Hand-over after the visit to a packaging machine builder.

They run double-acting air cylinders from manifolds and want a 5/2 double solenoid valve that bolts to the sub-bases they already have. Their controller pulses one coil or the other. The valve must stay where it was last put when the power goes, but some programs leave a coil on for good. They expect 50,000 valves a year.

The base is ISO 15407-1, size 26. It has two M4 screws 19 mm apart across the width, and ports 5, 4, 1, 2, 3 in a row at 9.5 mm pitch. The ports are slots 6 mm wide and 16 mm long, port 1 only 8.8 mm. Ports 14 and 12 lie beyond them, 27.25 mm from the middle, and may be plugged or live, so we can't rely on them. That's my reading of their base; please confirm it against the standard's sheet.

What they need:
- Width 26 mm; length up to 140 mm; height up to 80 mm above the base, without plugs.
- Mass up to 350 g, as some manifolds ride on moving arms.
- Filtered air, 2 to 10 bar, and at least 900 l/min at 6 bar with 1 bar of drop.
- 24 V DC, plus or minus 10%, from switched outputs rated at 100 mA each.
- Plugs to EN 175301-803 form C: blades 8 mm apart, M2.5 screw.
- -5 to 50 °C, and IP65 with the plugs on.
- Switching by hand with the power off, at no more than 30 N with 10 bar on.
- A failed coil replaced with the valve still on its base.

We make pneumatic valves, and this volume justifies dedicated tools. One house limit applies: a coil that may stay on for good carries no more than 5.1 A/mm² at rated voltage.

---

**Who moves the valve: coil or air**

Five ports and two lasting positions suggest a spool. It has to stay put without power, so something must hold it. A lapped metal spool slides almost freely and would need a detent. A spool in rubber seals is held by their friction, and pressure acts equally on its lands, so I take the rubber. I estimate 19 to 35 N of friction in mid-stroke.

That rules out driving the spool directly. An output gives 24 V × 0.1 A = 2.4 W, and a small coil on that yields a newton or two over a few tenths of a millimetre. So each coil works a tiny pilot valve, and air moves the spool. Ports 14 and 12 may be plugged, so the pilot air comes from port 1 inside the valve.

The lowest pressure sizes the pistons. At 2 bar a 14 mm piston gives 154 mm² × 0.2 = 31 N, less than the worst friction. A 16 mm piston gives 201 × 0.2 = 40 N, and its cylinder still fits in a 26 mm wide cap.

**Fitting it between two screws**

The body is 82 mm long with a 22 mm cap at each end, 126 mm in all. A pilot is 42.2 mm long. With its housing on the cap and its coil pointing outward, the valve would grow to at least 166 mm. Stood upright on the 37 mm deck, it would reach 79 mm and turn its plug sideways. So the pilots lie down with their coils inward, 0.8 mm above the body's crown. The blades end at 70.2 mm, and 39.6 mm stays open between the coils for the mounting screws.

The seals need a 17 mm bore, but the M4 holes leave only 14.7 mm between them. I therefore bore from each end and stop 3.2 mm from the middle, leaving a waist 12 wide and 15 high. The thinnest wall there, between the bore's corner and a screw hole, is 1.2 mm.

The body is die-cast in A380 aluminium, with the port chambers cored from below at 1.8° of draft. Zinc casts well too, but this body weighs roughly 130 g in aluminium and would pass 300 g in zinc, which takes the whole valve over the mass limit. The base face, ends and holes are milled and the bore is turned. The casting is impregnated, since thin walls can leak through pores. A rib crosses every chamber but port 1's, so one drilled duct takes pilot air from port 1 to both ends.

**Seals that stay still**

O-rings riding on the spool would cross port edges at every stroke. I fix six moulded NBR seals in the bore instead and let a smooth 10 mm spool slide through them. The lips are 9.75 mm inside, a squeeze of 0.125 mm a side. Each seal's rim is locked between a cage and a ring in PBT-GF30, and three such stations butt against the bore's shoulder. An acetal end cage closes each stack, centres the cap and vents the room behind the piston.

The seals stand 9.5 mm apart on each side of port 1. A neck with its rounded edges is 7.3 + 1.2 = 8.5 mm long, so one path shuts before the next opens. After the 9 mm stroke the tightest neck edge stands 1.55 mm from its cage: π × 10.4 × 1.55 = 51 mm². The waist at port 1 is slightly tighter, an estimated 49 mm², like an 8 mm hole.

The spool is turned and ground from 6061, then hard anodised and polished for the seals. Acetal pistons are pressed on its ends. The leading piston's hub stops the stroke on the cap's floor, which pushes it onto the spool, never off.

**A pilot with 0.3 mm to move**

The supply seat's rim is 0.75 mm across, so 10 bar pushes on it with 0.44 N. A 0.8 N spring keeps the armature shut. The coil pulls it back 0.3 mm. After 0.18 mm a small sprung pad closes the exhaust seat, and it yields for the last 0.12 mm. A rigid pad would have to meet its seat at exactly the moment the armature meets the core. The core is pressed into a brass guide tube until the gauged lift is right, before the pilot is closed.

The coil has 3400 turns of 0.09 mm wire, 300 ohms. With 1.5 V lost in the bridge it draws 22.5 / 300 = 75 mA, or 11.8 A/mm², far over the house limit. Winding it for 5 A/mm² throughout would leave 0.42 of the ampere-turns and about 0.18 of the pull. From an estimated 1.7 N that leaves 0.3 N, and the spring wins. So a small board gives full voltage for about 80 ms, then adds 410 ohms: 22.5 / 710 = 32 mA, or 5.0 A/mm². The board lies on the steel yoke, which cools it, and is potted and moulded in with the coil.

For hand switching, a button above each armature's front end has a cone at its foot. A 0.7 mm push wedges the armature back by at least 0.29 mm, which opens the supply and shuts the exhaust.

Armature, core and retainer are turned from magnetic 430 stainless; the tube is brass, so that it doesn't bypass the flux. Caps, housings and coil jackets are glass-filled PA6, moulded with slides for the crossing ducts. Gaskets are moulded NBR. The yoke and blades are stamped. Screws, O-rings, piston U-cups, inserts, stop pins and solder posts are bought.

At 10 bar a cap carries about 200 N from its cylinder, 150 N from the seal stack and 24 N from the pilot duct. The cylinder's axis lies 3 mm below the middle of the four M3 screws, so each lower screw takes about 110 N. At 0.35 Nm each clamps with about 580 N. The locking patch's drag and the nylon's creep under the heads lower that; the clamp left at 50 °C must be worked out.

**Order of assembly**

Sintered bronze breathers for the pilot exhaust go into the body first, then the two seal stacks, each pushed in as one cartridge on a mandrel. The greased spool follows, then pistons and caps. Each pilot is built apart: coil wound, board soldered and potted, jacket moulded over; button, spring and stop pin into the housing; armature and core into the tube, with the lift set. The housing is then welded to the jacket, which shuts in the tube and the stop pin; the weld's shear bead isn't in the model yet. Two M3 screws fix each pilot, and the base gasket goes on last.

**Check against the brief**

- Size: met, 126 × 26 × 70.2 mm.
- Mass: met; I budget 305 g, and the pieces add up to about 270 g.
- Base: screws met at 19 mm. The port places must be confirmed on the standard's sheet before the die is cut. Closed gasket windows blank 14 and 12.
- Staying put without power: by design, four seals grip the spool at each end; to be tested under vibration.
- Pressure: 10 bar to be proved by test. At 2 bar, 40 N against up to 35 N is a thin margin; to be tested, above all at -5 °C. If the spool sticks, the lips' squeeze must come down.
- Flow: estimated at 1,100 l/min without the base; to be tested.
- Current: not shown yet, even with each coil's resistance held within 7%. At 26.4 V and -5 °C the winding falls to about 271 ohms and draws 24.9 / 271 = 92 mA, or 99 mA if 7% low; the board's own draw must be added. Pull-in and holding at low voltage with a hot coil are to be tested.
- Staying on for good: met with a coil of nominal resistance at 20 °C, 5.0 A/mm² at 24 V; missed with one 7% low, where 22.5 / 689 = 32.7 mA makes 5.13 against 5.1. The 410 ohms must rise, and the holding pull be worked out for it; a heat run must confirm the temperature at 50 °C.
- Plug: met, blades 8 mm apart and M2.5. There is no earth blade.
- IP65: to be tested.
- Temperature: open; moisture can freeze in the 0.6 mm orifices at -5 °C, so the buyer must say how dry their air is.
- Volume: dies and moulds suit 50,000 a year; the time to gauge 100,000 pilots isn't worked out.
- Hand force: 13.9 N of air on the 4.2 mm bore, 4.5 N of spring, up to 2 N of friction and about 1 N at the cone make about 21 N; met by calculation. The button is flush and small, so a blunt tool helps, and it doesn't latch.
- Coil change: met, by two screws, but the welded pilot is replaced whole.

Some other weak spots stay open. The board wants a cleanly switched supply, not a slow ramp; we must ask the buyer if their outputs give one. Pilot air leaves through a channel to one side only, which a neighbour must not block; their manifold's pitch decides if it has to move. The core's press strains the thin tube by 0.5%, past yield, so the 0.025 mm interference must come down or the grip left be worked out; it also needs a push-out test. The pilot's port places follow my assumption of ISO 15218 and need the same check as the base.

design.py (build123d, millimetres) builds the pieces and their assembly, and ends with product, the parts list, where each made piece names the folder of its shop programs. Its other words: bodies: what moves as one, the first standing still; joins: how the copies of a body hold; joints: a tree, each at 0 in the pose drawn; holds_by: the pair that keeps a setting, or hand, or load; stops: copies that meet at the end of a range; followers: pushed along until they touch; springs: their two ends; order: each copy with the way it comes from, and how far; show: about six seconds of the product at work; stands: false if it is held, hung or bolted down; mounted: what a wall, door or bench holds; part_of: the larger machine; yearly: how many are made in a year; spec: the ratings, loads, sizes and flows of such a product; fills: oil, gas, sand, potting or vacuum in a vessel, not drawn. Part 1 of 2:

FILE: design.py
"""5/2 double solenoid spool valve for compressed air, 26 mm, for a sub-base."""
from math import copysign, radians, tan

from build123d import *


# Body: origin in the middle of the underside
BODY_L, WIDTH, CROWN, ARCH_R, EAVE_R = 82, 26, 38, 37, 1.5
FACE = BODY_L / 2
PARTING, LINE_W, LINE_H = 6.5, 0.3, 0.2  # the fine line along each side
CORE_DRAFT, GROOVE_DRAFT, DRAFT, EDGE_R = 1.8, 2, 0.5, 0.3
END_STOCK, BASE_STOCK = 0.8, 0.4
# Base face, ISO 15407-1 size 26: two M4 holes and ports 5, 4, 1, 2, 3; the gasket blanks 14 and 12
MOUNT_Y, MOUNT_D, POCKET_W, POCKET_Z = 9.5, 4.3, 7.6, 31
PITCH, PORT_W, PORT_L, SUPPLY_L, PORT_R, BLANK_W = 9.5, 6, 16, 8.8, 2.2, 3.5  # to be checked against the standard's sheet
INTAKE_W, INTAKE_L, INTAKE_H = 6.6, 9.4, 10.5  # port 1 is short between the screws, so it is opened out
VENT_W, VENT_L, ROOF, RIB_W, RIB_Z = 13, 14.5, 34.8, 7.4, 25.2
WEB = PITCH - PORT_W
BLANK_X, VENT_X = [2.5 * PITCH + (WEB + width) / 2 for width in (BLANK_W, VENT_W)]
PORTS = [(i * PITCH, PORT_W, PORT_L if i else SUPPLY_L) for i in range(-2, 3)]
BLANKS = [(s * BLANK_X, BLANK_W, PORT_L) for s in (-1, 1)]
VENTS = [(s * VENT_X, VENT_W, VENT_L) for s in (-1, 1)]
BREATHER_W, BREATHER_L, BREATHER_T, CHANNEL_X, CHANNEL_W, BLANK_T = 14, 15.5, 2, 35.5, 4, 0.9
GROOVE_W, GROOVE_H, CORD_W, CORD_H, CORD_FOOT = 1.5, 1.5, 0.85, 1.9, 0.4  # gaskets
FEED_Z, FEED_D, VENT_Z, VENT_Y, VENT_D, VENT_DEPTH = 28.5, 3.5, 33.5, 4.75, 2, 6  # pilot supply and exhaust

# Main stage: from each end, three seal stations butt on a shoulder beside port 1
AXIS_Z, BORE, MOUTH_D, STACK_X, WAIST_W, WAIST_H = 15.5, 17, 18, 3.2, 12, 15
RELIEF_D, RELIEF_W, SLOPE, LEAD_IN = 17.6, 5.2, 3, 0.4  # lead-ins for seals slope 1 in 3
LAND_D, NECK_D, STROKE, OVERLAP = 10, 4.4, 9, 0.5
LAND_END, LAND_R, STEM_D, SPIGOT_D, END_GAP = 30, 0.6, 7, 5, 2.5
CAGE_D, CAGE_ID, RING_T, LIP_D, LIP_GAP, NEST_ID, NEST_OD, NEST_W = 16.9, 10.4, 0.8, 12, 0.9, 13.8, 15.4, 1.8
LEGS, LEG_W, LEG_CIRCLE = 6, 1.8, 14.1
SEAL_ID, SEAL_OD, SEAL_RIM, SEAL_T, HOLLOW = 9.75, 14, 1.7, 0.8, 0.35
SEAL_X = STACK_X + RING_T + NEST_W / 2
NECK_L, SHOULDER = PITCH - 2 * (OVERLAP + LAND_R), FACE + STROKE / 2 + END_GAP
END_CAGE_L, END_CAGE_ID, END_RING, FLANGE_T, REGISTER_D, REGISTER_L = FACE - STACK_X - 3 * PITCH, 12, 2.3, 3, 16, 2
CAGE_RIB, SIDE_RIBS = 1.5, (-3, 3)
CYLINDER_D, CYLINDER_L, PISTON_D, HUB_D = 16.25, 19, 15.4, 8.4
CUP_OD, CUP_ID, CUP_H, CUP_GROOVE, BACK_T, FRONT_T = 16, 10, 2.55, 3, 1.5, 1  # the piston's U-cup and its groove
PISTON_T, HUB_L = BACK_T + CUP_GROOVE + FRONT_T, CYLINDER_L - STROKE - END_GAP
TIGHT, PLAY, PRESS = 0.1, 0.05, 0.025  # fits
GATE_SUNK, GATE_WELL, GATE_POST, GATE_FLAT = 0.6, 3, 1.5, 1.4  # gates lie below the faces that slide or seat

# End cap: origin at the foot of its inner face
CAP_L, CAP_GRIP, CAP_MID, DECK = 22, 13.8, 18.5, 37
CAP_SCREWS = [(y, CAP_MID + z) for y in (-10, 10) for z in (-12, 12)]
CBORE_D, CBORE_SLOT, CLEAR_D, TAP_L, TAP_DRILL_L = 6.4, 3.6, 3.7, 7.5, 9.5
FLUTE_L, FLUTE_W, FLUTE_H, FLUTE_PITCH = 19, 2, 1, 4

# Pilot: origin on the armature's axis, at the seam between housing and coil
SEAM, PILOT_Z, PILOT_W, HOUSING_L, TOP = 46.7, 47, 15, 15.3, 9.5
SOLE, NOTCH_W, NOTCH_H = DECK - PILOT_Z, 3, 1.6
SCREW_X, SCREW_Y, SCREW_SEAT, HEAD_ROOM, SCREW_HOLE = 6.8, 4.85, 5.8, 5.8, 3.6  # ISO 15218: two M3, 9.7 apart
DUCT_D, RISER_D, DUCT_PITCH, INLET_X = 1.6, 1.4, 3.8, 8.2  # three ports after ISO 15218, places assumed
EXHAUST_X, OUTLET_X = INLET_X - DUCT_PITCH, INLET_X + DUCT_PITCH
OUTLET_Z, EXHAUST_Z, EXHAUST_D, ORIFICE, SEAT_D, THROAT_L = 3, -5.9, 1.2, 0.6, 0.75, 3
CHAMBER_D, CHAMBER_X, GLAND_D, LEDGE_W, LEDGE_Z = 8, 4.5, 8.8, 2.4, 0.9
COLLAR_D, COLLAR_L, KEEL_D, KEEL_Z, WELD_GAP = 11, 5.1, 4.6, -5, 0.1
BUTTON_X, BUTTON_D, BUTTON_BORE = 3.3, 4.8, 5
BARREL_D, BARREL_BORE, BUTTON_ROOT, BUTTON_GROOVE, BUTTON_SEAL_Z = 4, 4.2, 2.65, 1.3, 5.6
TIP_Z, WELL_D, WELL_Z, PEG_D = 3.6, 2.2, 4.4, 1.2
PIN_D, PIN_L, PIN_Z, PUSH, RAMP = 1, 8, 7.5, 0.7, 0.7
ARM_X, ARM_D, ARM_L, HEAD_D, HEAD_T, HEAD_FLAT, LIFT = 2, 5, 15, 7.5, 1, 6, 0.3
PEG_Z, IDLE, BEVEL = LEDGE_Z + PUSH, PUSH * RAMP - LIFT - PLAY / 2, RAMP * (HEAD_D - HEAD_FLAT) / 2
HEEL_Z = BUTTON_SEAL_Z - BUTTON_GROOVE / 2 - PUSH
AIRWAY_W, AIRWAY_H, PERCH_D, PERCH_L = 1.5, 0.3, 5.6, 0.6
PAD_D, PAD_T, ANCHOR_D, ANCHOR_W, BITE, NOZZLE_H, POLE_GAP = 2.5, 1.5, 3.1, 0.7, 0.05, 0.3, 0.35
POCKET_L, RETAINER_D, RETAINER_ID, RETAINER_L, BLEED_D, BLEED_X, BREAK = 5, 2.8, 1.6, 1.5, 0.8, -11.2, 0.15
PAD_NOSE, PAD_FLANGE, PAD_FLANGE_T, PAD_FLOAT, OVERTRAVEL = 1.4, 2.3, 1, 0.3, 0.12  # the sprung exhaust pad
RETAINER_SEAT = RETAINER_L - POLE_GAP + LIFT
PAD_X, PAD_NOSE_L, PAD_ROOM = ARM_X - ARM_L + RETAINER_SEAT, RETAINER_L - NOZZLE_H + OVERTRAVEL, POCKET_L - RETAINER_SEAT
TUBE_X, TUBE_L, TUBE_ID, TUBE_OD, TUBE_MOUTH, TUBE_RIM, RIM_T, STEP_D = -2, 18.5, 5.1, 5.8, 5.5, 8.6, 0.6, 7.2
CORE_X, CORE_END, CORE_LAND, CORE_ROOT, CORE_GROOVE, SETTING = ARM_X - ARM_L - POLE_GAP, -25.3, 1.6, 3.5, 1.3, 0.3
CORE_L, NOSE_L = CORE_X - CORE_END, CORE_X - TUBE_X + TUBE_L + SETTING
EYE_D, WASHER_T, BOBBIN_L, BOBBIN_D, CHEEK, CHEEK_T, WINDING_D = 5.9, 1, 17.3, 7.6, 12.9, 0.8, 12.8
POST_CHEEK_T, POST_D, POST_L, POST_Y, POST_Z = 1.5, 0.6, 6, 4.4, 4.3  # the thick cheek carries two solder posts
WINDING_FROM, WINDING_TO, POST_X = POST_CHEEK_T - BOBBIN_L / 2, BOBBIN_L / 2 - CHEEK_T, (POST_CHEEK_T - BOBBIN_L) / 2
STEP_L = COLLAR_L + TUBE_X - WASHER_T
YOKE_T, YOKE_R, YOKE_W, YOKE_Z, POLE_W, POLE_TOP, KEY_D, KEY_Z = 1.5, 0.75, 6, 7.2, 11.6, 4.5, 1.4, -2.6
COIL_X = -COLLAR_L - YOKE_T - BOBBIN_L / 2
COIL_L, BELLY, FOOT_L, PLINTH_FROM, PLINTH_TO, PLINTH = 26.9, -8.2, 3.5, -9.5, -25.2, 14.8
# Plug face, EN 175301-803 form C: blades 8 apart, M2.5 screw
PLUG_X, BLADE_Y, BLADE_W, BLADE_T, BLADE_TOP = -17.2, 4, 2.2, 0.6, 23.2
BOSS_D, BOSS_H = 5.2, 2  # wide enough to fill round the nut
NUT_D, NUT_L, NUT_TOP = 3.5, 5.7, PLINTH + 3
# Coil board: full power pulls the armature in, a lower current holds it; origin under the plug's screw
VOLTS, WATTS, COIL_OHMS, HOLD_OHMS, BRIDGE_VOLTS = 24, 1.8, 300, 410, 1.5
BOARD_L, BOARD_W, BOARD_T, BOARD_X, CARRIER_WALL, CARRIER_ROOM = 14, 12.6, 0.8, -0.6, 0.8, 1.6
TANG_W, TANG_L, TANG_SLOT, LEAD_HOLE, NECK_W, NECK_H = 1, 1.6, 1.6, 0.8, 1.4, 1
BOARD_Z = YOKE_Z + YOKE_T
BOARD_TOP, CARRIER_TOP = BOARD_Z + BOARD_T, NUT_TOP - NUT_L
BOARD_HOLES = [(x, s * y, length) for x, y, length in ((0, BLADE_Y, TANG_SLOT), (COIL_X + POST_X - PLUG_X, POST_Y, LEAD_HOLE)) for s in (1, -1)]
# Springs: wire, outside diameter, fitted length
ARM_SPRING = (0.35, 6.4, ARM_X - HEAD_T - TUBE_X)
BUTTON_SPRING = (0.3, 2, WELL_Z - LEDGE_Z)
PAD_SPRING = (0.15, 2, PAD_ROOM - PAD_FLANGE_T)

ON_FLOOR = (Align.CENTER, Align.CENTER, Align.MIN)
CUT = Mode.SUBTRACT


def along_x(d, x0, x1, y=0, z=0, mode=CUT):
    with Locations(((x0 + x1) / 2, y, z)):
        Cylinder(d / 2, abs(x1 - x0), rotation=(0, 90, 0), mode=mode)


def along_z(d, z0, z1, x=0, y=0, mode=CUT):
    with Locations((x, y, (z0 + z1) / 2)):
        Cylinder(d / 2, abs(z1 - z0), mode=mode)


def cored(d, start, way, length, mode=CUT):
    """A moulded round, d across at its start and drafted from there."""
    with Locations(Plane(start, z_dir=way)):
        Cone(d / 2, d / 2 - length * tan(radians(DRAFT)), length, align=ON_FLOOR, mode=mode)


def cored_x(d, x0, x1, y=0, z=0, mode=CUT):
    cored(d, (x0, y, z), (x1 - x0, 0, 0), abs(x1 - x0), mode)


def cored_z(d, z0, z1, x=0, y=0):
    cored(d, (x, y, z0), (0, 0, z1 - z0), abs(z1 - z0))


def lead_in(mouth, bore, start, way, mode=CUT):
    with Locations(Plane(start, z_dir=way)):
        Cone(mouth / 2, bore / 2, SLOPE * (mouth - bore) / 2, align=ON_FLOOR, mode=mode)


def brick(x0, x1, width, z0, z1, y=0, mode=CUT):
    with Locations(((x0 + x1) / 2, y, (z0 + z1) / 2)):
        Box(abs(x1 - x0), width, abs(z1 - z0), mode=mode)


def rounded(corners):
    """An outline from corners given as x, y and radius."""
    with BuildSketch() as outline:
        Polygon(*[corner[:2] for corner in corners], align=None)
        for x, y, radius in corners:
            if radius:
                fillet(outline.vertices().sort_by_distance((x, y))[0], radius)
    return outline.sketch


def arched_section():
    with BuildSketch() as section:
        with Locations((0, -BASE_STOCK)):
            Rectangle(WIDTH, 2 * CROWN, align=(Align.CENTER, Align.MIN))
        with Locations((0, CROWN - ARCH_R)):
            Circle(ARCH_R, mode=Mode.INTERSECT)
        fillet(section.vertices().group_by(Axis.Y)[-1], EAVE_R)
    return section.sketch


def port_loop(x, width, length, grow=0):
    """What the middle of the gasket's cord encloses round a port."""
    with BuildSketch() as loop:
        with Locations((x, 0)):
            RectangleRounded(width + WEB + grow, length + WEB + grow, 2 + grow / 2)
    return loop.sketch


def base_track(width):
    """A ladder round the seven ports."""
    with BuildSketch() as track:
        for grow, mode in ((width, Mode.ADD), (-width, CUT)):
            add([port_loop(*window, grow) for window in PORTS + BLANKS], mode=mode)
    return track.sketch


def cap_track(width):
    """Three loops, round the bore, the pilot supply and the pilot exhaust."""
    feed_r = FEED_D / 2 + 1
    bore_r, vent_r = FEED_Z - AXIS_Z - feed_r, VENT_Z - FEED_Z - feed_r
    with BuildSketch() as track:
        for grow, mode in ((width / 2, Mode.ADD), (-width / 2, CUT)):
            for z, r in ((AXIS_Z, bore_r), (FEED_Z, feed_r)):
                with Locations((0, z)):
                    Circle(r + grow, mode=mode)
            with Locations((0, VENT_Z)):
                SlotCenterToCenter(2 * VENT_Y, 2 * (vent_r + grow), mode=mode)
    return track.sketch


def gasket(track, plane=Plane.XY):
    """A cord on a foot that grips in its groove"""
    with BuildPart() as p:
        for width, height in ((CORD_W, CORD_H), (GROOVE_W + TIGHT, CORD_FOOT)):
            with BuildSketch(plane):
                add(track(width))
            extrude(amount=-height)
    return p.part


def port_core(x, width, length):
    with BuildPart() as p:
        with BuildSketch(Pos(x, 0, -BASE_STOCK)):
            RectangleRounded(width, length, PORT_R)
        extrude(amount=BASE_STOCK + ROOF)
        draft(p.faces().filter_by(Plane.XY, reverse=True), Plane.XY, CORE_DRAFT)
        if x:  # a rib carries the pilot supply across every chamber but that of port 1
            with BuildSketch(Plane.YZ * Pos(0, RIB_Z)) as rib:
                Trapezoid(RIB_W, CROWN - RIB_Z, 93, align=(Align.CENTER, Align.MIN))
                fillet(rib.vertices().group_by(Axis.Y)[0], 2)
            extrude(amount=FACE, both=True, mode=CUT)
        fillet(p.edges().group_by(Axis.Z)[-1], 0.8)
    return p.part


def base_groove():
    """The gasket's groove, drafted from its floor; a land stands round each open port"""
    with BuildPart() as p:
        for grow, windows, mode in ((GROOVE_W, PORTS + BLANKS, Mode.ADD), (-GROOVE_W, PORTS, CUT)):
            for window in windows:
                extrude(Pos(0, 0, GROOVE_H) * port_loop(*window, grow), GROOVE_H + BASE_STOCK, dir=(0, 0, -1),
                        taper=-copysign(GROOVE_DRAFT, grow), mode=mode)
    return p.part


def body_casting():
    end = [(FACE + END_STOCK - 0.25, -BASE_STOCK), (FACE + END_STOCK, PARTING), (FACE + END_STOCK - 0.5, CROWN + 1)]  # drafted stock
    with BuildPart() as p:
        with BuildSketch(Plane.YZ):
            add(arched_section())
            with Locations((-WIDTH / 2, PARTING), (WIDTH / 2, PARTING)):
                Rectangle(2 * LINE_H, LINE_W, mode=CUT)
        extrude(amount=BODY_L, both=True)
        with BuildSketch(Plane.XZ):
            Polygon(*end, *[(-x, z) for x, z in reversed(end)], align=None)
        extrude(amount=WIDTH, both=True, mode=Mode.INTERSECT)
        add([port_core(*chamber) for chamber in PORTS + VENTS], mode=CUT)
        with BuildSketch(Plane.XY.offset(POCKET_Z)):
            for s in (-1, 1):
                SlotCenterPoint((0, s * WIDTH / 2), (0, s * MOUNT_Y), POCKET_W)
        extrude(amount=CROWN - POCKET_Z, taper=-3, mode=CUT)
        add(base_groove(), mode=CUT)
    return p.part


def bore_profile():
    """Place and diameter, from the mouth to the shoulder; reliefs keep passing seals off the port edges"""
    reach = (RELIEF_W + SLOPE * (RELIEF_D - BORE)) / 2
    mouth = SEAL_X + 2.5 * PITCH - reach
    relief = [(reach, BORE), (RELIEF_W / 2, RELIEF_D), (-RELIEF_W / 2, RELIEF_D), (-reach, BORE)]
    return [(FACE, MOUTH_D + LEAD_IN), (FACE - LEAD_IN, MOUTH_D), (mouth + SLOPE * (MOUTH_D - BORE) / 2, MOUTH_D), (mouth, BORE),
            *[(SEAL_X + i * PITCH + x, d) for i in (1.5, 0.5) for x, d in relief], (STACK_X, BORE)]


def make_body():
    with BuildPart() as p:
        add(body_casting())
        Box(BODY_L, 2 * WIDTH, 2 * CROWN, align=ON_FLOOR, mode=Mode.INTERSECT)
        with BuildSketch(Plane.YZ * Pos(0, AXIS_Z)):  # the bore narrows between the mounting holes
            SlotOverall(WAIST_H, WAIST_W, rotation=90)
        extrude(amount=STACK_X, both=True, mode=CUT)
        with BuildSketch():
            RectangleRounded(INTAKE_W, INTAKE_L, PORT_R)
        extrude(amount=INTAKE_H, mode=CUT)
        along_x(FEED_D, -FACE, FACE, z=FEED_Z)
        for s in (-1, 1):
            along_z(MOUNT_D, 0, POCKET_Z, y=s * MOUNT_Y)
            with BuildSketch(Plane.XY.offset(AXIS_Z)):
                Polygon((s * STACK_X, 0), (s * FACE, 0), *[(s * x, s * d / 2) for x, d in bore_profile()], align=None)
            revolve(axis=Axis((0, 0, AXIS_Z), (1, 0, 0)), mode=CUT)
            with BuildSketch(Pos(s * VENT_X, 0)):  # pilot exhaust leaves through a breather and a channel to the side
                RectangleRounded(BREATHER_W, BREATHER_L, PORT_R)
            extrude(amount=GROOVE_H + BREATHER_T, mode=CUT)
            brick(s * CHANNEL_X - CHANNEL_W / 2, s * CHANNEL_X + CHANNEL_W / 2, WIDTH, 0, GROOVE_H, y=WIDTH / 2)
            for y in (-VENT_Y, VENT_Y):
                along_x(VENT_D, s * FACE, s * (FACE - VENT_DEPTH), y, VENT_Z)
            for y, z in CAP_SCREWS:
                along_x(3, s * FACE, s * (FACE - TAP_L), y, z)
                along_x(2.5, s * FACE, s * (FACE - TAP_DRILL_L), y, z)
    return p.part


def make_base_gasket():
    with BuildPart() as p:
        add(gasket(base_track))
        for window in BLANKS:  # two closed windows, over ports 14 and 12; the breathers back them
            extrude(port_loop(*window), -BLANK_T)
    return p.part


def make_breather():  # porous: lets air out, and keeps dust and spray from the pilots
    with BuildPart() as p:
        with BuildSketch():
            RectangleRounded(BREATHER_W + TIGHT, BREATHER_L + TIGHT, PORT_R + TIGHT / 2)
        extrude(amount=BREATHER_T)
    return p.part


def make_spool():  # knurled on both spigots
    with BuildPart() as p:
        for d, end in ((LAND_D, LAND_END), (STEM_D, SHOULDER), (SPIGOT_D, SHOULDER + PISTON_T)):
            along_x(d, -end, end, mode=Mode.ADD)
        for x in (-PITCH, PITCH):
            along_x(BORE, x - NECK_L / 2, x + NECK_L / 2)
            along_x(NECK_D, x - NECK_L / 2, x + NECK_L / 2, mode=Mode.ADD)
        fillet(p.edges().filter_by(GeomType.CIRCLE).group_by(SortBy.RADIUS)[-1], LAND_R)
        ends = p.edges().sort_by(Axis.X)
        chamfer([ends[0], ends[-1]], LEAD_IN)
    return p.part


def make_spool_seal():  # its rim is locked behind the lips of cage and ring; the hollow back keeps it light on the spool
    half = [(SEAL_T / 2, SEAL_ID / 2, 0.35), (SEAL_T / 2, LIP_D / 2 + PLAY, 0.05), (SEAL_RIM / 2, LIP_D / 2 + PLAY, 0.15),
            (SEAL_RIM / 2, SEAL_OD / 2, 0.2), (SEAL_T / 2 + 0.1, SEAL_OD / 2, 0.2)]
    with BuildPart() as p:
        with BuildSketch():
            add(rounded(half + [(0, SEAL_OD / 2 - HOLLOW, 0.3)] + [(-x, r, radius) for x, r, radius in reversed(half)]))
        revolve(axis=Axis.X)
    return p.part


def make_cage_ring():  # closes the grooves of both seals
    face = -NEST_W / 2
    with BuildPart() as p:
        along_x(CAGE_D, face - RING_T, face, mode=Mode.ADD)
        along_x(LIP_D, face, -LIP_GAP / 2, mode=Mode.ADD)
        along_x(CAGE_ID, face - RING_T, 0)
        for edge, size in ((0, BREAK), (-1, LEAD_IN)):
            chamfer(p.edges().group_by(Axis.X)[0].sort_by(SortBy.RADIUS)[edge], size)
    return p.part


def make_cage():  # its nest carries the spool seal inside and an O-ring outside; nest and legs butt on the rings
    back = NEST_W / 2 + RING_T
    with BuildPart() as p:
        add(make_cage_ring(), rotation=(0, 0, 180))
        with BuildSketch(Plane.YZ):
            Circle(NEST_OD / 2)
            Circle(NEST_ID / 2, mode=CUT)
        extrude(amount=NEST_W / 2, both=True)
        with BuildSketch(Plane.YZ.offset(back)):
            with PolarLocations(LEG_CIRCLE / 2, LEGS):
                RectangleRounded(LEG_W, LEG_W, EDGE_R)
        extrude(amount=PITCH - 2 * back, taper=DRAFT)
        cored_x(GATE_POST, back, PITCH - back - GATE_SUNK, z=LEG_CIRCLE / 2, mode=Mode.ADD)  # a short post for the gate
    return p.part


def make_end_cage():  # closes the stack, centres the cap, and vents the room behind the piston
    with BuildPart() as p:
        along_x(CAGE_D, -END_CAGE_L, 0, mode=Mode.ADD)
        along_x(MOUTH_D + TIGHT, -FLANGE_T, 0, mode=Mode.ADD)
        along_x(REGISTER_D, 0, REGISTER_L, mode=Mode.ADD)
        cored_x(END_CAGE_ID, REGISTER_L, -END_CAGE_L)
        brick(-FLANGE_T, 0, MOUTH_D, -MOUTH_D, -BORE / 2)  # a flat keeps the gate off the bore
        with BuildSketch(Plane.YZ.offset(-FLANGE_T)):
            Circle(BORE)
            Rectangle(CAGE_RIB, MOUTH_D, mode=CUT)
            with Locations(*[(0, z) for z in SIDE_RIBS]):
                Rectangle(MOUTH_D, CAGE_RIB, mode=CUT)
        extrude(amount=FLANGE_T + END_RING - END_CAGE_L, mode=CUT)
    return p.part


def make_piston():  # its hub stops the spool on the cylinder's floor, so nothing pulls it off
    with BuildPart() as p:
        along_x(CUP_ID, 0, PISTON_T, mode=Mode.ADD)
        along_x(PISTON_D, 0, BACK_T, mode=Mode.ADD)
        along_x(PISTON_D, PISTON_T - FRONT_T, PISTON_T, mode=Mode.ADD)
        along_x(HUB_D, 0, HUB_L, mode=Mode.ADD)
        along_x(SPIGOT_D - TIGHT, 0, PISTON_T + 0.3)
        along_x(GATE_WELL, HUB_L - GATE_SUNK, HUB_L)  # a well for the gate
    return p.part


def cap_passages():
    """Cylinder, pilot supply and pilot exhaust"""
    with BuildPart() as p:
        cored_x(CYLINDER_D, 0, CYLINDER_L, z=AXIS_Z, mode=Mode.ADD)
        with Locations(Location((0, 0, AXIS_Z), (0, 90, 0))):
            Cone(CYLINDER_D / 2 + 0.3, CYLINDER_D / 2, 0.8, align=ON_FLOOR)
        cored_x(2.5, 0, SEAM - FACE + INLET_X + 1, z=FEED_Z, mode=Mode.ADD)
        for span, end in ((2 * VENT_Y, EXHAUST_X - 2), (DUCT_D, EXHAUST_X + 1)):
            with BuildSketch(Plane.YZ * Pos(0, VENT_Z)):
                SlotCenterToCenter(span, 1.3)
            extrude(amount=SEAM - FACE + end, taper=DRAFT)
    return p.part


def make_end_cap():
    seam = SEAM - FACE
    with BuildPart() as p:
        with BuildSketch(Plane.YZ):
            add(arched_section())
            Rectangle(WIDTH, BASE_STOCK, align=(Align.CENTER, Align.MAX), mode=CUT)
        extrude(amount=CAP_L)
        fillet(p.faces().sort_by(Axis.X)[-1].edges(), EDGE_R)
        brick(seam - FOOT_L - 0.2, seam + HOUSING_L + 0.2, PILOT_W + 0.4, DECK, CROWN)  # the pilot's seat
        for y, z in CAP_SCREWS:
            cored_x(CLEAR_D, CAP_GRIP, 0, y, z)
            cored_x(CBORE_D, CAP_L, CAP_GRIP, y, z)
            brick(CAP_GRIP, CAP_L, 2, z - CBORE_SLOT / 2, z + CBORE_SLOT / 2, y=copysign(WIDTH / 2, y))
        for s in (-1, 1):
            with Locations(Plane.XZ.offset(s * WIDTH / 2) * Pos(CAP_L - 1 - FLUTE_L / 2, CAP_MID)):
                with GridLocations(0, FLUTE_PITCH, 1, 3):
                    Box(FLUTE_L, FLUTE_W, 2 * FLUTE_H, mode=CUT)
        # cylinder, gasket groove and ducts
        add(cap_passages(), mode=CUT)
        with BuildSketch(Plane.YZ):
            add(cap_track(GROOVE_W))
        extrude(amount=GROOVE_H, mode=CUT)
        for x, z in ((EXHAUST_X, VENT_Z), (INLET_X, FEED_Z), (OUTLET_X, AXIS_Z)):
            cored_z(DUCT_D, DECK, z, seam + x)
        for y in (-SCREW_Y, SCREW_Y):
            along_z(4, DECK - 4, DECK, seam + SCREW_X, y)
            along_z(3.2, DECK - 5.2, DECK, seam + SCREW_X, y)
        # coring from the inner face, the seat and the underside
        for s in (-1, 1):
            cored_x(3, 0, CYLINDER_L + 1, s * 9.6, 24.7)
            cored_x(3, 0, CAP_GRIP - 1, s * 6, 27.6)
        with BuildSketch(Plane.XY.offset(DECK)):
            with Locations((18, -4.2), (18, 4.2)):
                RectangleRounded(4, 2.6, 0.8)
        extrude(amount=-12, taper=DRAFT, mode=CUT)
        with BuildSketch():
            with Locations((CAP_L / 2, 0)):
                RectangleRounded(16, 10, 1.5)
        extrude(amount=5, taper=1, mode=CUT)
    return p.part


def make_cap_gasket():
    return gasket(cap_track, Plane.YZ)


def pilot_block(outline, length):
    """A side outline, 15 wide at the seam and drafted away from it."""
    with BuildPart() as p:
        with BuildSketch(Plane.XZ):
            Polygon(*outline, align=None)
        extrude(amount=PILOT_W, both=True)
        with BuildSketch(Plane.YZ):
            Rectangle(PILOT_W, 4 * PLINTH)
        extrude(amount=length, taper=DRAFT, mode=Mode.INTERSECT)
        fillet(p.edges(), EDGE_R)
    return p.part


def collar(length):
    """The housing's spigot in the coil; its weld rings both the guide tube and the exhaust duct"""
    with BuildPart() as p:
        cored_x(COLLAR_D, 0, -length, mode=Mode.ADD)
        cored_x(KEEL_D, 0, -length, z=KEEL_Z, mode=Mode.ADD)
    return p.part


def pilot_passages():
    """Armature chamber and ducts; one core forms the guide tube's shoulder and the supply seat"""
    seat = ARM_X - BITE
    with BuildPart() as p:
        along_x(GLAND_D, -COLLAR_L, TUBE_X, mode=Mode.ADD)
        lead_in(GLAND_D + 0.6, GLAND_D, (-COLLAR_L, 0, 0), (1, 0, 0), Mode.ADD)
        cored_x(CHAMBER_D, TUBE_X, CHAMBER_X, mode=Mode.ADD)
        brick(seat + NOZZLE_H, CHAMBER_X, LEDGE_W, -CHAMBER_D, LEDGE_Z)  # a ledge carries the seat and the button's spring
        with Locations(Plane.YZ.offset(seat)):
            Cone(SEAT_D / 2, SEAT_D / 2 + NOZZLE_H, NOZZLE_H, align=ON_FLOOR, mode=CUT)
        along_x(ORIFICE, 0, INLET_X, mode=Mode.ADD)
        cored_x(DUCT_D, CHAMBER_X, OUTLET_X + 1, z=OUTLET_Z, mode=Mode.ADD)
        cored_x(EXHAUST_D, -COLLAR_L, EXHAUST_X + 0.5, z=EXHAUST_Z, mode=Mode.ADD)
    return p.part


def screw_pockets():
    with BuildPart() as p:
        with BuildSketch(Plane.XY.offset(SCREW_SEAT)):
            for s in (-1, 1):
                SlotCenterPoint((SCREW_X, s * PILOT_W / 2), (SCREW_X, s * SCREW_Y), HEAD_ROOM)
        extrude(amount=TOP, taper=-DRAFT)
    return p.part


def housing_moulding():
    floor = PIN_Z - PUSH - 0.1
    with BuildPart() as p:
        add(pilot_block([(0, SOLE), (HOUSING_L, SOLE), (HOUSING_L, TOP), (0, TOP)], HOUSING_L))
        add(screw_pockets(), mode=CUT)
        for s in (-1, 1):
            cored_z(SCREW_HOLE, SCREW_SEAT, SOLE, SCREW_X, s * SCREW_Y)
            brick(SCREW_X - NOTCH_W / 2, SCREW_X + NOTCH_W / 2, 1, SOLE, SOLE + NOTCH_H, y=s * PILOT_W / 2)  # prising notch
        # armature chamber, button bore and ducts
        add(collar(COLLAR_L - WELD_GAP))
        add(pilot_passages(), mode=CUT)
        along_z(BUTTON_BORE, floor, TOP, BUTTON_X)
        lead_in(BARREL_BORE + 0.4, BARREL_BORE, (BUTTON_X, 0, floor), (0, 0, -1))
        along_z(BARREL_BORE, HEEL_Z, floor, BUTTON_X)
        with BuildSketch(Pos(BUTTON_X, 0, PEG_Z)):  # below the seal's travel, a flat backs the button against its cone's thrust
            Circle(BARREL_BORE / 2)
            split(bisect_by=Plane.YZ.offset(BARREL_D / 2), keep=Keep.BOTTOM)
        extrude(amount=HEEL_Z - PEG_Z, mode=CUT)
        for x, z in ((EXHAUST_X, EXHAUST_Z), (INLET_X, 0), (OUTLET_X, OUTLET_Z)):
            cored_z(RISER_D, SOLE, z, x)
        with BuildSketch(Pos(INLET_X, 0, SOLE)):
            with GridLocations(DUCT_PITCH, 0, 3, 1):
                Circle((DUCT_PITCH + GROOVE_W) / 2)
            with GridLocations(2 * DUCT_PITCH, 0, 2, 1):  # two spigots hold the gasket and back its webs against the supply
                Circle((DUCT_PITCH - CORD_W + TIGHT) / 2, mode=CUT)
        extrude(amount=GROOVE_H, mode=CUT)
        with BuildSketch(Plane.XY.offset(SOLE)):  # coring
            with Locations((12.3, -4.8), (12.3, 4.8)):
                RectangleRounded(3.2, 2.6, 0.8)
        extrude(amount=TOP - SOLE - 2, taper=DRAFT, mode=CUT)
    return p.part


def make_pilot_housing():
    with BuildPart() as p:
        add(housing_moulding())
        along_x(PIN_D, 0, PIN_L, z=PIN_Z)  # for the button's stop pin, which the coil shuts in
    return p.part


def make_pilot_gasket():  # a loop round each of the pilot's three ports
    with BuildPart() as p:
        with BuildSketch():
            with GridLocations(DUCT_PITCH, 0, 3, 1):
                Circle((DUCT_PITCH + CORD_W) / 2)
                Circle((DUCT_PITCH - CORD_W) / 2, mode=CUT)
        extrude(amount=-CORD_H)
    return p.part


def make_button():
    barrel, groove = BARREL_D / 2, (BUTTON_SEAL_Z - BUTTON_GROOVE / 2, BUTTON_SEAL_Z + BUTTON_GROOVE / 2)
    knee = HEAD_FLAT / 2 + (ARM_X + IDLE - BUTTON_X + barrel) / RAMP
    with BuildPart() as p:
        with BuildSketch(Plane.XZ):  # the cone at its foot lifts the armature
            Polygon((0, TIP_Z), (barrel - (knee - TIP_Z) * RAMP, TIP_Z), (barrel, knee), (barrel, PIN_Z), (0, PIN_Z), align=None)
        revolve(axis=Axis.Z)
        along_z(BUTTON_D, PIN_Z, TOP, mode=Mode.ADD)
        # seal groove, well for the spring, a peg that guides it and ends the push, and a slot for the retaining pin
        along_z(BUTTON_D, *groove)
        along_z(BUTTON_ROOT, *groove, mode=Mode.ADD)
        along_z(WELL_D, TIP_Z, WELL_Z)
        along_z(PEG_D, PEG_Z, WELL_Z, mode=Mode.ADD)
        with BuildSketch(Plane.YZ * Pos(0, PIN_Z + (PUSH + PLAY) / 2)):
            SlotOverall(PIN_D + PUSH + PLAY, PIN_D + 0.2, rotation=90)
        extrude(amount=BUTTON_D, both=True, mode=CUT)
        brick(-BUTTON_D, BUTTON_D, 2, PIN_Z - GATE_SUNK, TOP - GATE_SUNK, y=GATE_FLAT + 1)  # a flat for the gate
    return p.part


def armature_blank():
    with BuildPart() as p:
        along_x(ARM_D, -ARM_L, 0, mode=Mode.ADD)
        for s in (-1, 1):  # two airways lead to the exhaust seat
            with BuildSketch(Plane.XY.offset(s * (ARM_D / 2 - AIRWAY_H))):
                SlotCenterPoint((-ARM_L, 0), (-HEAD_T - AIRWAY_W, 0), AIRWAY_W)
            extrude(amount=s * ARM_D, mode=CUT)
        with BuildSketch():  # the head, bevelled for the button's ramp
            Polygon((0, 0), (0, HEAD_FLAT / 2), (-BEVEL, HEAD_D / 2), (-HEAD_T, HEAD_D / 2), (-HEAD_T, 0), align=None)
        revolve(axis=Axis.X)
        along_x(PERCH_D, -HEAD_T - PERCH_L, -HEAD_T, mode=Mode.ADD)  # centres the spring
    return p.part


def make_armature():
    with BuildPart() as p:
        add(armature_blank())
        add(make_seat_pad(), mode=CUT)
        along_x(PAD_D, -ARM_L, POCKET_L - ARM_L)  # the exhaust pad's pocket, bled into an airway
        along_x(RETAINER_D, -ARM_L, RETAINER_SEAT - ARM_L)
        along_z(BLEED_D, 0, ARM_D, BLEED_X)
    return p.part


def make_seat_pad():  # shuts the supply; vulcanised into the armature's head, and keyed in its undercut
    with BuildPart() as p:
        along_x(PAD_D, -PAD_T, 0, mode=Mode.ADD)
        along_x(ANCHOR_D, -PAD_T, ANCHOR_W - PAD_T, mode=Mode.ADD)
    return p.part


def make_exhaust_pad():  # captive by its flange; it gives on its spring, so that the armature closes on the core
    with BuildPart() as p:
        along_x(PAD_NOSE, -PAD_NOSE_L, PAD_ROOM - PAD_FLOAT, mode=Mode.ADD)
        along_x(PAD_FLANGE, 0, PAD_FLANGE_T, mode=Mode.ADD)
    return p.part


def make_pad_retainer():  # pressed onto a shoulder; it stops on the core, and leaves the pole a residual gap
    bore, grip = RETAINER_ID / 2, (RETAINER_D + PRESS) / 2
    with BuildPart() as p:
        with BuildSketch():
            Polygon((0, bore), (0, grip - BREAK / SLOPE), (-BREAK, grip), (-RETAINER_L, grip), (-RETAINER_L, bore), align=None)
        revolve(axis=Axis.X)
    return p.part


def make_guide_tube():  # rim and step are clamped between the housing's shoulder and the washer
    with BuildPart() as p:
        for d, length in ((TUBE_OD, TUBE_L), (STEP_D, STEP_L), (TUBE_RIM, RIM_T)):
            along_x(d, -length, 0, mode=Mode.ADD)
        along_x(TUBE_ID, -TUBE_L, 0)
        lead_in(TUBE_MOUTH, TUBE_ID, (-TUBE_L, 0, 0), (1, 0, 0))
    return p.part


def make_core():  # carries the exhaust seat; pressed into the tube until its own armature has the lift
    nose, grip, tail, seat, root = (TUBE_ID - PLAY) / 2, (TUBE_ID + PRESS) / 2, TUBE_OD / 2, SEAT_D / 2, CORE_ROOT / 2
    back = -CORE_LAND - CORE_GROOVE
    groove = [(-CORE_LAND, nose), (-CORE_LAND, root), (back, root), (back, nose), (back - LEAD_IN, grip)]
    with BuildPart() as p:
        with BuildSketch():
            Polygon((NOZZLE_H, ORIFICE / 2), (NOZZLE_H, seat), (0, seat + NOZZLE_H), (0, nose), *groove, (-NOSE_L, grip), (-NOSE_L, tail),
                    (-CORE_L, tail), (-CORE_L, DUCT_D / 2), (-THROAT_L - 0.2, DUCT_D / 2), (-THROAT_L, ORIFICE / 2), align=None)
        revolve(axis=Axis.X)
    return p.part


def make_backup_washer():  # also leads the yoke's flux to the armature
    with BuildPart() as p:
        along_x(TUBE_RIM, 0, WASHER_T, mode=Mode.ADD)
        along_x(EYE_D, 0, WASHER_T)
    return p.part


def make_bobbin():
    end = BOBBIN_L / 2
    with BuildPart() as p:
        for x, thickness in ((-end, POST_CHEEK_T), (WINDING_TO, CHEEK_T)):
            with BuildSketch(Plane.YZ.offset(x)):
                RectangleRounded(CHEEK, CHEEK, 1)
            extrude(amount=thickness)
        along_x(BOBBIN_D, -end, end, mode=Mode.ADD)
        cored_x(EYE_D + 2 * BOBBIN_L * tan(radians(DRAFT)), end, -end)  # its small end shuts on the pin of the jacket's mould
        along_x(KEY_D, -end, end, z=KEY_Z)  # the exhaust returns under the guide tube
        for y in (-POST_Y, POST_Y):
            along_z(POST_D - PLAY, POST_Z, CHEEK, POST_X, y)
    return p.part


def make_winding():
    wrap = CHEEK / 2 + 0.9
    with BuildPart() as p:
        along_x(WINDING_D, WINDING_FROM, WINDING_TO, mode=Mode.ADD)
        along_x(BOBBIN_D, WINDING_FROM, WINDING_TO)
        for y in (-POST_Y, POST_Y):  # each end is led over the cheek and wrapped round a post
            along_z(POST_D, POST_Z - 0.5, wrap + 0.4, WINDING_FROM + 1, y, mode=Mode.ADD)
            along_x(0.4, POST_X, WINDING_FROM + 1, y, wrap, mode=Mode.ADD)
            along_z(2 * POST_D, CHEEK / 2, wrap + 0.4, POST_X, y, mode=Mode.ADD)
            along_z(POST_D, POST_Z, CHEEK, POST_X, y)
    return p.part


def pole_outline():
    """One side of a yoke's leg, from its tip to the web, about the eye."""
    return [(POLE_W / 2, -POLE_W / 2, 2), (POLE_W / 2, POLE_TOP, 1.5), (YOKE_W / 2, POLE_TOP, YOKE_R)]


def make_yoke():
    side = pole_outline() + [(YOKE_W / 2, YOKE_Z + YOKE_T, 0)]
    with BuildPart() as p:
        with BuildSketch(Plane.YZ):
            add(rounded(side + [(-y, z, radius) for y, z, radius in reversed(side)]))
            Circle(EYE_D / 2, mode=CUT)
            Rectangle(DUCT_D, POLE_W, align=(Align.CENTER, Align.MAX), mode=CUT)
        extrude(amount=BOBBIN_L, both=True)
        with BuildSketch(Plane.XZ):
            RectangleRounded(BOBBIN_L + 2 * YOKE_T, 2 * (YOKE_Z + YOKE_T), YOKE_R + YOKE_T)
            RectangleRounded(BOBBIN_L, 2 * YOKE_Z, YOKE_R, mode=CUT)
        extrude(amount=POLE_W, both=True, mode=Mode.INTERSECT)
    return p.part


def blade_outline():
    """The plug's blade: its tang stands in the board and its shoulders on it, and its neck keys it in the jacket."""
    tang, neck, edge = TANG_W / 2, NECK_W / 2, BLADE_W / 2
    side = [(tang, BOARD_TOP - TANG_L, 0.3), (tang, BOARD_TOP, 0.1), (edge, BOARD_TOP, 0.2),
            (edge, CARRIER_TOP, 0.1), (neck, CARRIER_TOP, 0.25), (neck, CARRIER_TOP + NECK_H, 0.25), (edge, CARRIER_TOP + NECK_H, 0.1),
            (edge, BLADE_TOP, 0.7)]
    return side + [(-x, z, radius) for x, z, radius in reversed(side)]


def make_terminal():
    with BuildPart() as p:
        with BuildSketch(Plane.XZ):
            add(rounded(blade_outline()))
        extrude(amount=BLADE_T / 2, both=True)
    return p.part


def board_block(z0, z1, inset=0, taper=0):
    with BuildPart() as p:
        with BuildSketch(Pos(BOARD_X, 0, z0)):
            RectangleRounded(BOARD_L - 2 * inset, BOARD_W - 2 * inset, 1.3 - inset)
        extrude(amount=z1 - z0, taper=taper)
    return p.part


def make_coil_board():  # lies on the yoke's web, which cools it
    with BuildPart() as p:
        add(board_block(0, BOARD_T))
        with BuildSketch():  # the blades stand in slots, whose narrow pads keep clear of the web
            for x, y, length in BOARD_HOLES:
                with Locations((x, y)):
                    if length > LEAD_HOLE:
                        SlotOverall(length, LEAD_HOLE)
                    else:
                        Circle(LEAD_HOLE / 2)
        extrude(amount=BOARD_T, mode=CUT)
    return p.part


def make_terminal_carrier():  # spaces the blades, seats the nut, and keeps the jacket's melt off the board; potted through its windows
    window = BOARD_W / 2 - CARRIER_WALL - 0.5 - BLADE_Y + BLADE_T / 2
    with BuildPart() as p:
        add(board_block(BOARD_TOP, CARRIER_TOP, taper=DRAFT))
        add(board_block(BOARD_TOP, BOARD_TOP + CARRIER_ROOM, CARRIER_WALL, DRAFT), mode=CUT)
        fillet(p.faces().filter_by(Plane.XY).sort_by(Axis.Z)[1].edges(), EDGE_R)
        for s in (-1, 1):
            brick(-BLADE_W / 2 - PLAY, BLADE_W / 2 + PLAY, window, 0, PLINTH, y=s * (BLADE_Y - BLADE_T / 2 - PLAY + window / 2))
    return p.part


def wound_coil():
    """What the jacket is moulded over."""
    coil = [make_bobbin(), make_winding(), make_yoke(), *[Pos(POST_X, y, POST_Z) * make_coil_post() for y in (-POST_Y, POST_Y)]]
    plug = [board_block(BOARD_Z, BOARD_TOP), board_block(BOARD_TOP, CARRIER_TOP, taper=DRAFT),
            *[Pos(0, y) * make_terminal() for y in (-BLADE_Y, BLADE_Y)]]
    with BuildPart() as p:
        with Locations((COIL_X, 0)):
            add(coil)
        with Locations((PLUG_X, 0)):
            add(plug)
        along_z(NUT_D, CARRIER_TOP, NUT_TOP, PLUG_X, mode=Mode.ADD)
    return p.part


def jacket_shape():
    outline = [(-WELD_GAP, SOLE), (-WELD_GAP, TOP), (PLINTH_FROM, TOP), (PLINTH_FROM, PLINTH), (PLINTH_TO, PLINTH),
               (PLINTH_TO, PLINTH - 1), (-COIL_L, TOP), (-COIL_L, BELLY), (-FOOT_L, BELLY), (-FOOT_L, SOLE)]
    with BuildPart() as p:
        add(pilot_block(outline, -COIL_L))
        along_z(BOSS_D, PLINTH, PLINTH + BOSS_H, PLUG_X, mode=Mode.ADD)
        # socket, bore and exhaust channel
        add(collar(COLLAR_L), mode=CUT)
        along_x(EYE_D, CORE_END - 2 * SETTING, 0)
        along_x(KEY_D, CORE_END - 2 * SETTING, 0, z=KEY_Z)
        brick(-COLLAR_L - YOKE_T, 0, DUCT_D, EXHAUST_Z - EXHAUST_D / 2, 0)
    return p.part


def make_coil_jacket():
    with BuildPart() as p:
        add(jacket_shape())
        along_x(BOBBIN_D, COIL_X - BOBBIN_L / 2, COIL_X + BOBBIN_L / 2)
        add(wound_coil(), mode=CUT)
    return p.part


def sleeve(outer, inner, z0, z1):
    with BuildPart() as p:
        along_z(outer, z0, z1, mode=Mode.ADD)
        along_z(inner, z0, z1)
    return p.part


def make_spring(wire, outer, length):
    return sleeve(outer, outer - 2 * wire, 0, length)


def make_insert(d, length):
    return sleeve(d + 1, d, -length, 0)


def make_stop_pin():
    with BuildPart() as p:
        along_z(PIN_D, 0, PIN_L, mode=Mode.ADD)
        chamfer(p.edges().filter_by(GeomType.CIRCLE), 0.1)
    return p.part


def make_coil_post():
    with BuildPart() as p:
        along_z(POST_D, 0, POST_L, mode=Mode.ADD)
    return p.part


def make_o_ring(bore, cord):
    with BuildPart() as p:
        Torus((bore + cord) / 2, cord / 2)
    return p.part


def make_u_cup():
    wall = [(0, 1.3), (CUP_H, 1.7), (CUP_H, 1.2)]  # heel and free lip, from the middle of the section
    with BuildPart() as p:
        with BuildSketch():
            with Locations((0, (CUP_ID + CUP_OD) / 4)):
                Polygon(*wall, (1.1, 0), *[(x, -r) for x, r in reversed(wall)], align=None)
        revolve(axis=Axis.X)
    return p.part


def make_pilot_screw():
    with BuildPart() as p:
        along_z(5.5, 0, 3, mode=Mode.ADD)
        fillet(p.edges().sort_by(Axis.Z)[-1], EDGE_R)
        along_z(3, -20, 0, mode=Mode.ADD)
        with BuildSketch(Plane.XY.offset(3)):
            RegularPolygon(1.25, 6, major_radius=False)
        extrude(amount=-1.65, mode=CUT)
    return p.part


def make_cap_screw():
    with BuildPart() as p:
        along_z(5.6, 0, 2.4, mode=Mode.ADD)
        fillet(p.edges().sort_by(Axis.Z)[-1], 1)
        along_z(3, -20, 0, mode=Mode.ADD)
        brick(-1.5, 1.5, 0.7, 0.9, 2.4)
        brick(-0.35, 0.35, 3, 0.9, 2.4)
    return p.part


if __name__ == "__main__":
    LYING = Rot(0, 90, 0)
    ENDS = [Rot(0, 0, 180), Rot(0, 0, 0)]  # the 14 end, the 12 end
    CAPS = [end * Pos(FACE, 0, 0) for end in ENDS]
    PILOTS = [end * Pos(SEAM, 0, PILOT_Z) for end in ENDS]
    STATIONS = [end * Pos(SEAL_X + i * PITCH, 0, AXIS_Z) for end in ENDS for i in (2, 1, 0)]
    SPOOL = Pos(-STROKE / 2, 0, AXIS_Z)

    def copies(piece, frames, *places):
        return [frame * place * piece for frame in frames for place in places or [Pos()]]

    assembly = Compound(children=[
        Location() * make_body(),  # Body-1
        Pos(0, 0, GROOVE_H) * make_base_gasket(),  # Base gasket-1
        SPOOL * make_spool(),  # Spool-1
        *copies(make_breather(), ENDS, Pos(VENT_X, 0, GROOVE_H)),  # Breather
        *copies(make_cage(), STATIONS),  # Cage
        *copies(make_cage_ring(), STATIONS),  # Cage ring
        *copies(make_spool_seal(), STATIONS),  # Spool seal
        *copies(make_o_ring(15, 1), STATIONS, LYING),  # Cage seal
        *copies(make_end_cage(), CAPS, Pos(0, 0, AXIS_Z)),  # End cage
        *copies(make_piston(), [SPOOL * end for end in ENDS], Pos(SHOULDER, 0, 0)),  # Piston
        *copies(make_u_cup(), [SPOOL * end for end in ENDS], Pos(SHOULDER + BACK_T, 0, 0)),  # Piston seal
        *copies(make_end_cap(), CAPS),  # End cap
        *copies(make_cap_gasket(), CAPS, Pos(GROOVE_H, 0, 0)),  # Cap gasket
        *copies(make_cap_screw(), CAPS, *[Pos(CAP_GRIP, y, z) * LYING for y, z in CAP_SCREWS]),  # Cap screw
        *copies(make_insert(3, 4), PILOTS, Pos(SCREW_X, -SCREW_Y, SOLE), Pos(SCREW_X, SCREW_Y, SOLE)),  # Cap insert
        *copies(make_pilot_housing(), PILOTS),  # Pilot housing
        *copies(make_pilot_gasket(), PILOTS, Pos(INLET_X, 0, SOLE + GROOVE_H)),  # Pilot gasket
        *copies(make_pilot_screw(), PILOTS, Pos(SCREW_X, -SCREW_Y, SCREW_SEAT), Pos(SCREW_X, SCREW_Y, SCREW_SEAT)),  # Pilot screw
        *copies(make_button(), PILOTS, Pos(BUTTON_X, 0, 0)),  # Button
        *copies(make_o_ring(2.5, 1), PILOTS, Pos(BUTTON_X, 0, BUTTON_SEAL_Z)),  # Button seal
        *copies(make_spring(*BUTTON_SPRING), PILOTS, Pos(BUTTON_X, 0, LEDGE_Z)),  # Button spring
        *copies(make_stop_pin(), PILOTS, Pos(0, 0, PIN_Z) * LYING),  # Stop pin
        *copies(make_armature(), PILOTS, Pos(ARM_X, 0, 0)),  # Armature
        *copies(make_seat_pad(), PILOTS, Pos(ARM_X, 0, 0)),  # Seat pad
        *copies(make_exhaust_pad(), PILOTS, Pos(PAD_X, 0, 0)),  # Exhaust pad
        *copies(make_spring(*PAD_SPRING), PILOTS, Pos(PAD_X + PAD_FLANGE_T, 0, 0) * LYING),  # Pad spring
        *copies(make_pad_retainer(), PILOTS, Pos(PAD_X, 0, 0)),  # Pad retainer
        *copies(make_spring(*ARM_SPRING), PILOTS, Pos(TUBE_X, 0, 0) * LYING),  # Armature spring
        *copies(make_guide_tube(), PILOTS, Pos(TUBE_X, 0, 0)),  # Guide tube
        *copies(make_o_ring(7, 1), PILOTS, Pos(TUBE_X - (RIM_T + STEP_L) / 2, 0, 0) * LYING),  # Tube seal
        *copies(make_backup_washer(), PILOTS, Pos(-COLLAR_L, 0, 0)),  # Backup washer
        *copies(make_core(), PILOTS, Pos(CORE_X, 0, 0)),  # Core
        *copies(make_o_ring(3.5, 1), PILOTS, Pos(CORE_X - CORE_LAND - CORE_GROOVE / 2, 0, 0) * LYING),  # Core seal
        *copies(make_bobbin(), PILOTS, Pos(COIL_X, 0, 0)),  # Bobbin
        *copies(make_coil_post(), PILOTS, *[Pos(COIL_X + POST_X, y, POST_Z) for y in (-POST_Y, POST_Y)]),  # Coil post
        *copies(make_winding(), PILOTS, Pos(COIL_X, 0, 0)),  # Winding
        *copies(make_yoke(), PILOTS, Pos(COIL_X, 0, 0)),  # Yoke
        *copies(make_coil_board(), PILOTS, Pos(PLUG_X, 0, BOARD_Z)),  # Coil board
        *copies(make_terminal(), PILOTS, Pos(PLUG_X, -BLADE_Y, 0), Pos(PLUG_X, BLADE_Y, 0)),  # Terminal
        *copies(make_terminal_carrier(), PILOTS, Pos(PLUG_X, 0, 0)),  # Terminal carrier
        *copies(make_insert(2.5, NUT_L), PILOTS, Pos(PLUG_X, 0, NUT_TOP)),  # Plug insert
        *copies(make_coil_jacket(), PILOTS),  # Coil jacket
    ])

SIDES = ((1, -1), (2, 1))  # copy number, and the way that points outward along x
UP, DOWN = [0, 0, 1], [0, 0, -1]


def made(folder, material, finish):
    return {"folder": folder, "material": material, "finish": finish}


def o_ring(size):
    return {"bought": f"ORING {size}", "material": "rubber NBR"}


def several(name, n, count=2):
    return [f"{name}-{count * (n - 1) + i + 1}" for i in range(count)]


def put(names, way, travel):
    return {"put": [names] if isinstance(names, str) else names, "from": way, "travel": travel}


def bore_steps(n, s):
    """Three stations are stacked on a mandrel and pushed home as one cartridge."""
    stack = [f"{name}-{3 * n - i}" for i in (2, 1, 0) for name in ("Cage", "Spool seal", "Cage seal", "Cage ring")]
    return [{"group": f"cartridge {n}", "steps": [{"put": [f"End cage-{n}"]}, *[put(name, [-s, 0, 0], 5) for name in stack]]},
            put(f"@cartridge {n}", [s, 0, 0], FACE)]


def end_steps(n, s):
    outer, inner = [s, 0, 0], [-s, 0, 0]
    return [
        {"group": f"piston {n}", "steps": [{"put": [f"Piston-{n}"]}, put(f"Piston seal-{n}", outer, 6)]},
        put(f"@piston {n}", outer, 10),
        {"group": f"cap {n}", "steps": [{"put": [f"End cap-{n}"]}, put(several("Cap insert", n), UP, 8), put(f"Cap gasket-{n}", inner, 5)]},
        put(f"@cap {n}", outer, 20),
        put(several("Cap screw", n, 4), outer, 32),
        {"group": f"housing {n}", "steps": [
            {"put": [f"Pilot housing-{n}"]},
            {"group": f"button {n}", "steps": [{"put": [f"Button-{n}"]}, put(f"Button seal-{n}", DOWN, 5), put(f"Button spring-{n}", DOWN, 5)]},
            put(f"@button {n}", UP, 15), put(f"Stop pin-{n}", inner, 14), put(f"Pilot gasket-{n}", DOWN, 5)]},
        {"group": f"armature {n}", "steps": [
            {"put": [f"Armature-{n}"]}, put(f"Seat pad-{n}", outer, 4),  # pressed in raw and vulcanised there
            put(f"Pad spring-{n}", inner, 8), put(f"Exhaust pad-{n}", inner, 8), put(f"Pad retainer-{n}", inner, 4)]},
        {"group": f"core {n}", "steps": [{"put": [f"Core-{n}"]}, put(f"Core seal-{n}", outer, 5)]},
        {"group": f"tube {n}", "steps": [  # the lift is gauged here, from the tube's rim to the front pad, as the core goes in
            {"put": [f"Guide tube-{n}"]}, put(f"Armature spring-{n}", outer, 6), put(f"@armature {n}", outer, 20),
            put(f"@core {n}", inner, 10), put(f"Tube seal-{n}", inner, 26), put(f"Backup washer-{n}", inner, 26)]},
        {"group": f"board {n}", "steps": [{"put": [f"Coil board-{n}"]}, put(several("Terminal", n), UP, 5)]},
        {"group": f"pilot {n}", "steps": [
            {"put": [f"Bobbin-{n}"]}, put(several("Coil post", n), UP, 5), {"put": [f"Winding-{n}"], "in_place": "wound"},
            put(f"Yoke-{n}", UP, 20), put(f"@board {n}", UP, 5),
            put(f"Terminal carrier-{n}", UP, 16), put(f"Plug insert-{n}", UP, 12),
            put(f"Coil jacket-{n}", inner, 35),  # moulded in place, not slid on
            put(f"@tube {n}", outer, 28), put(f"@housing {n}", outer, 10)]},
        put(f"@pilot {n}", UP, 10),
        put(several("Pilot screw", n), UP, 26)]


def in_pilot(s, x, z=0):
    return [s * (SEAM + x), 0, PILOT_Z + z]


def main_flow(inlet, outlet, spool):
    return {"of": "air", "bar": 10, "in": [inlet * PITCH, 0, 2], "out": [outlet * PITCH, 0, 2],
            "open": {"spool": spool}, "shut": {"spool": STROKE - spool}, "bore": 9}  # nominal, round the neck; the waist at port 1 is like an 8 hole


product = {
    "name": "5/2 double solenoid pneumatic valve",
    "yearly": 50000,
    "pieces": {
        "Body": made("body", "aluminium A380", "aluminium"),  # also impregnated against pores
        "Base gasket": made("base_gasket", "rubber NBR", "black rubber"),
        "Breather": made("breather", "sintered bronze", "bronze"),
        "Spool": made("spool", "aluminium 6061-T6", "aluminium"),
        "Spool seal": made("spool_seal", "rubber NBR", "black rubber"),
        "Cage": made("cage", "PBT-GF30", "white plastic"),
        "Cage ring": made("cage_ring", "PBT-GF30", "white plastic"),
        "End cage": made("end_cage", "acetal (POM)", "white plastic"),
        "Piston": made("piston", "acetal (POM)", "white plastic"),
        "End cap": made("end_cap", "PA6-GF30", "black plastic"),
        "Cap gasket": made("cap_gasket", "rubber NBR", "black rubber"),
        "Pilot housing": made("pilot_housing", "PA6-GF30", "black plastic"),
        "Pilot gasket": made("pilot_gasket", "rubber NBR", "black rubber"),
        "Button": made("button", "acetal (POM)", "#2fb4f5 plastic"),
        "Button spring": made("button_spring", "stainless steel 304", "stainless steel"),
        "Armature": made("armature", "stainless steel 430", "stainless steel"),  # annealed solenoid bar 430FR
        "Seat pad": made("seat_pad", "rubber NBR", "black rubber"),
        "Exhaust pad": made("exhaust_pad", "rubber NBR", "black rubber"),
        "Pad spring": made("pad_spring", "stainless steel 304", "stainless steel"),
        "Pad retainer": made("pad_retainer", "stainless steel 430", "stainless steel"),
        "Armature spring": made("armature_spring", "stainless steel 304", "stainless steel"),
        "Guide tube": made("guide_tube", "brass C360", "brass"),
        "Backup washer": made("backup_washer", "stainless steel 430", "stainless steel"),
        "Core": made("core", "stainless steel 430", "stainless steel"),  # annealed solenoid bar 430FR
        "Bobbin": made("bobbin", "PA6-GF30 V0", "white plastic"),
        "Winding": made("winding", "copper winding", "copper"),
        "Yoke": made("yoke", "steel DC01", "zinc steel"),
        "Coil board": made("coil_board", "FR4", "green plastic"),
        "Terminal": made("terminal", "brass C260", "tin"),
        "Terminal carrier": made("terminal_carrier", "PA6-GF30 V0", "white plastic"),
        "Coil jacket": made("coil_jacket", "PA6-GF30 V0", "black plastic"),
        "Cage seal": o_ring("15x1"),
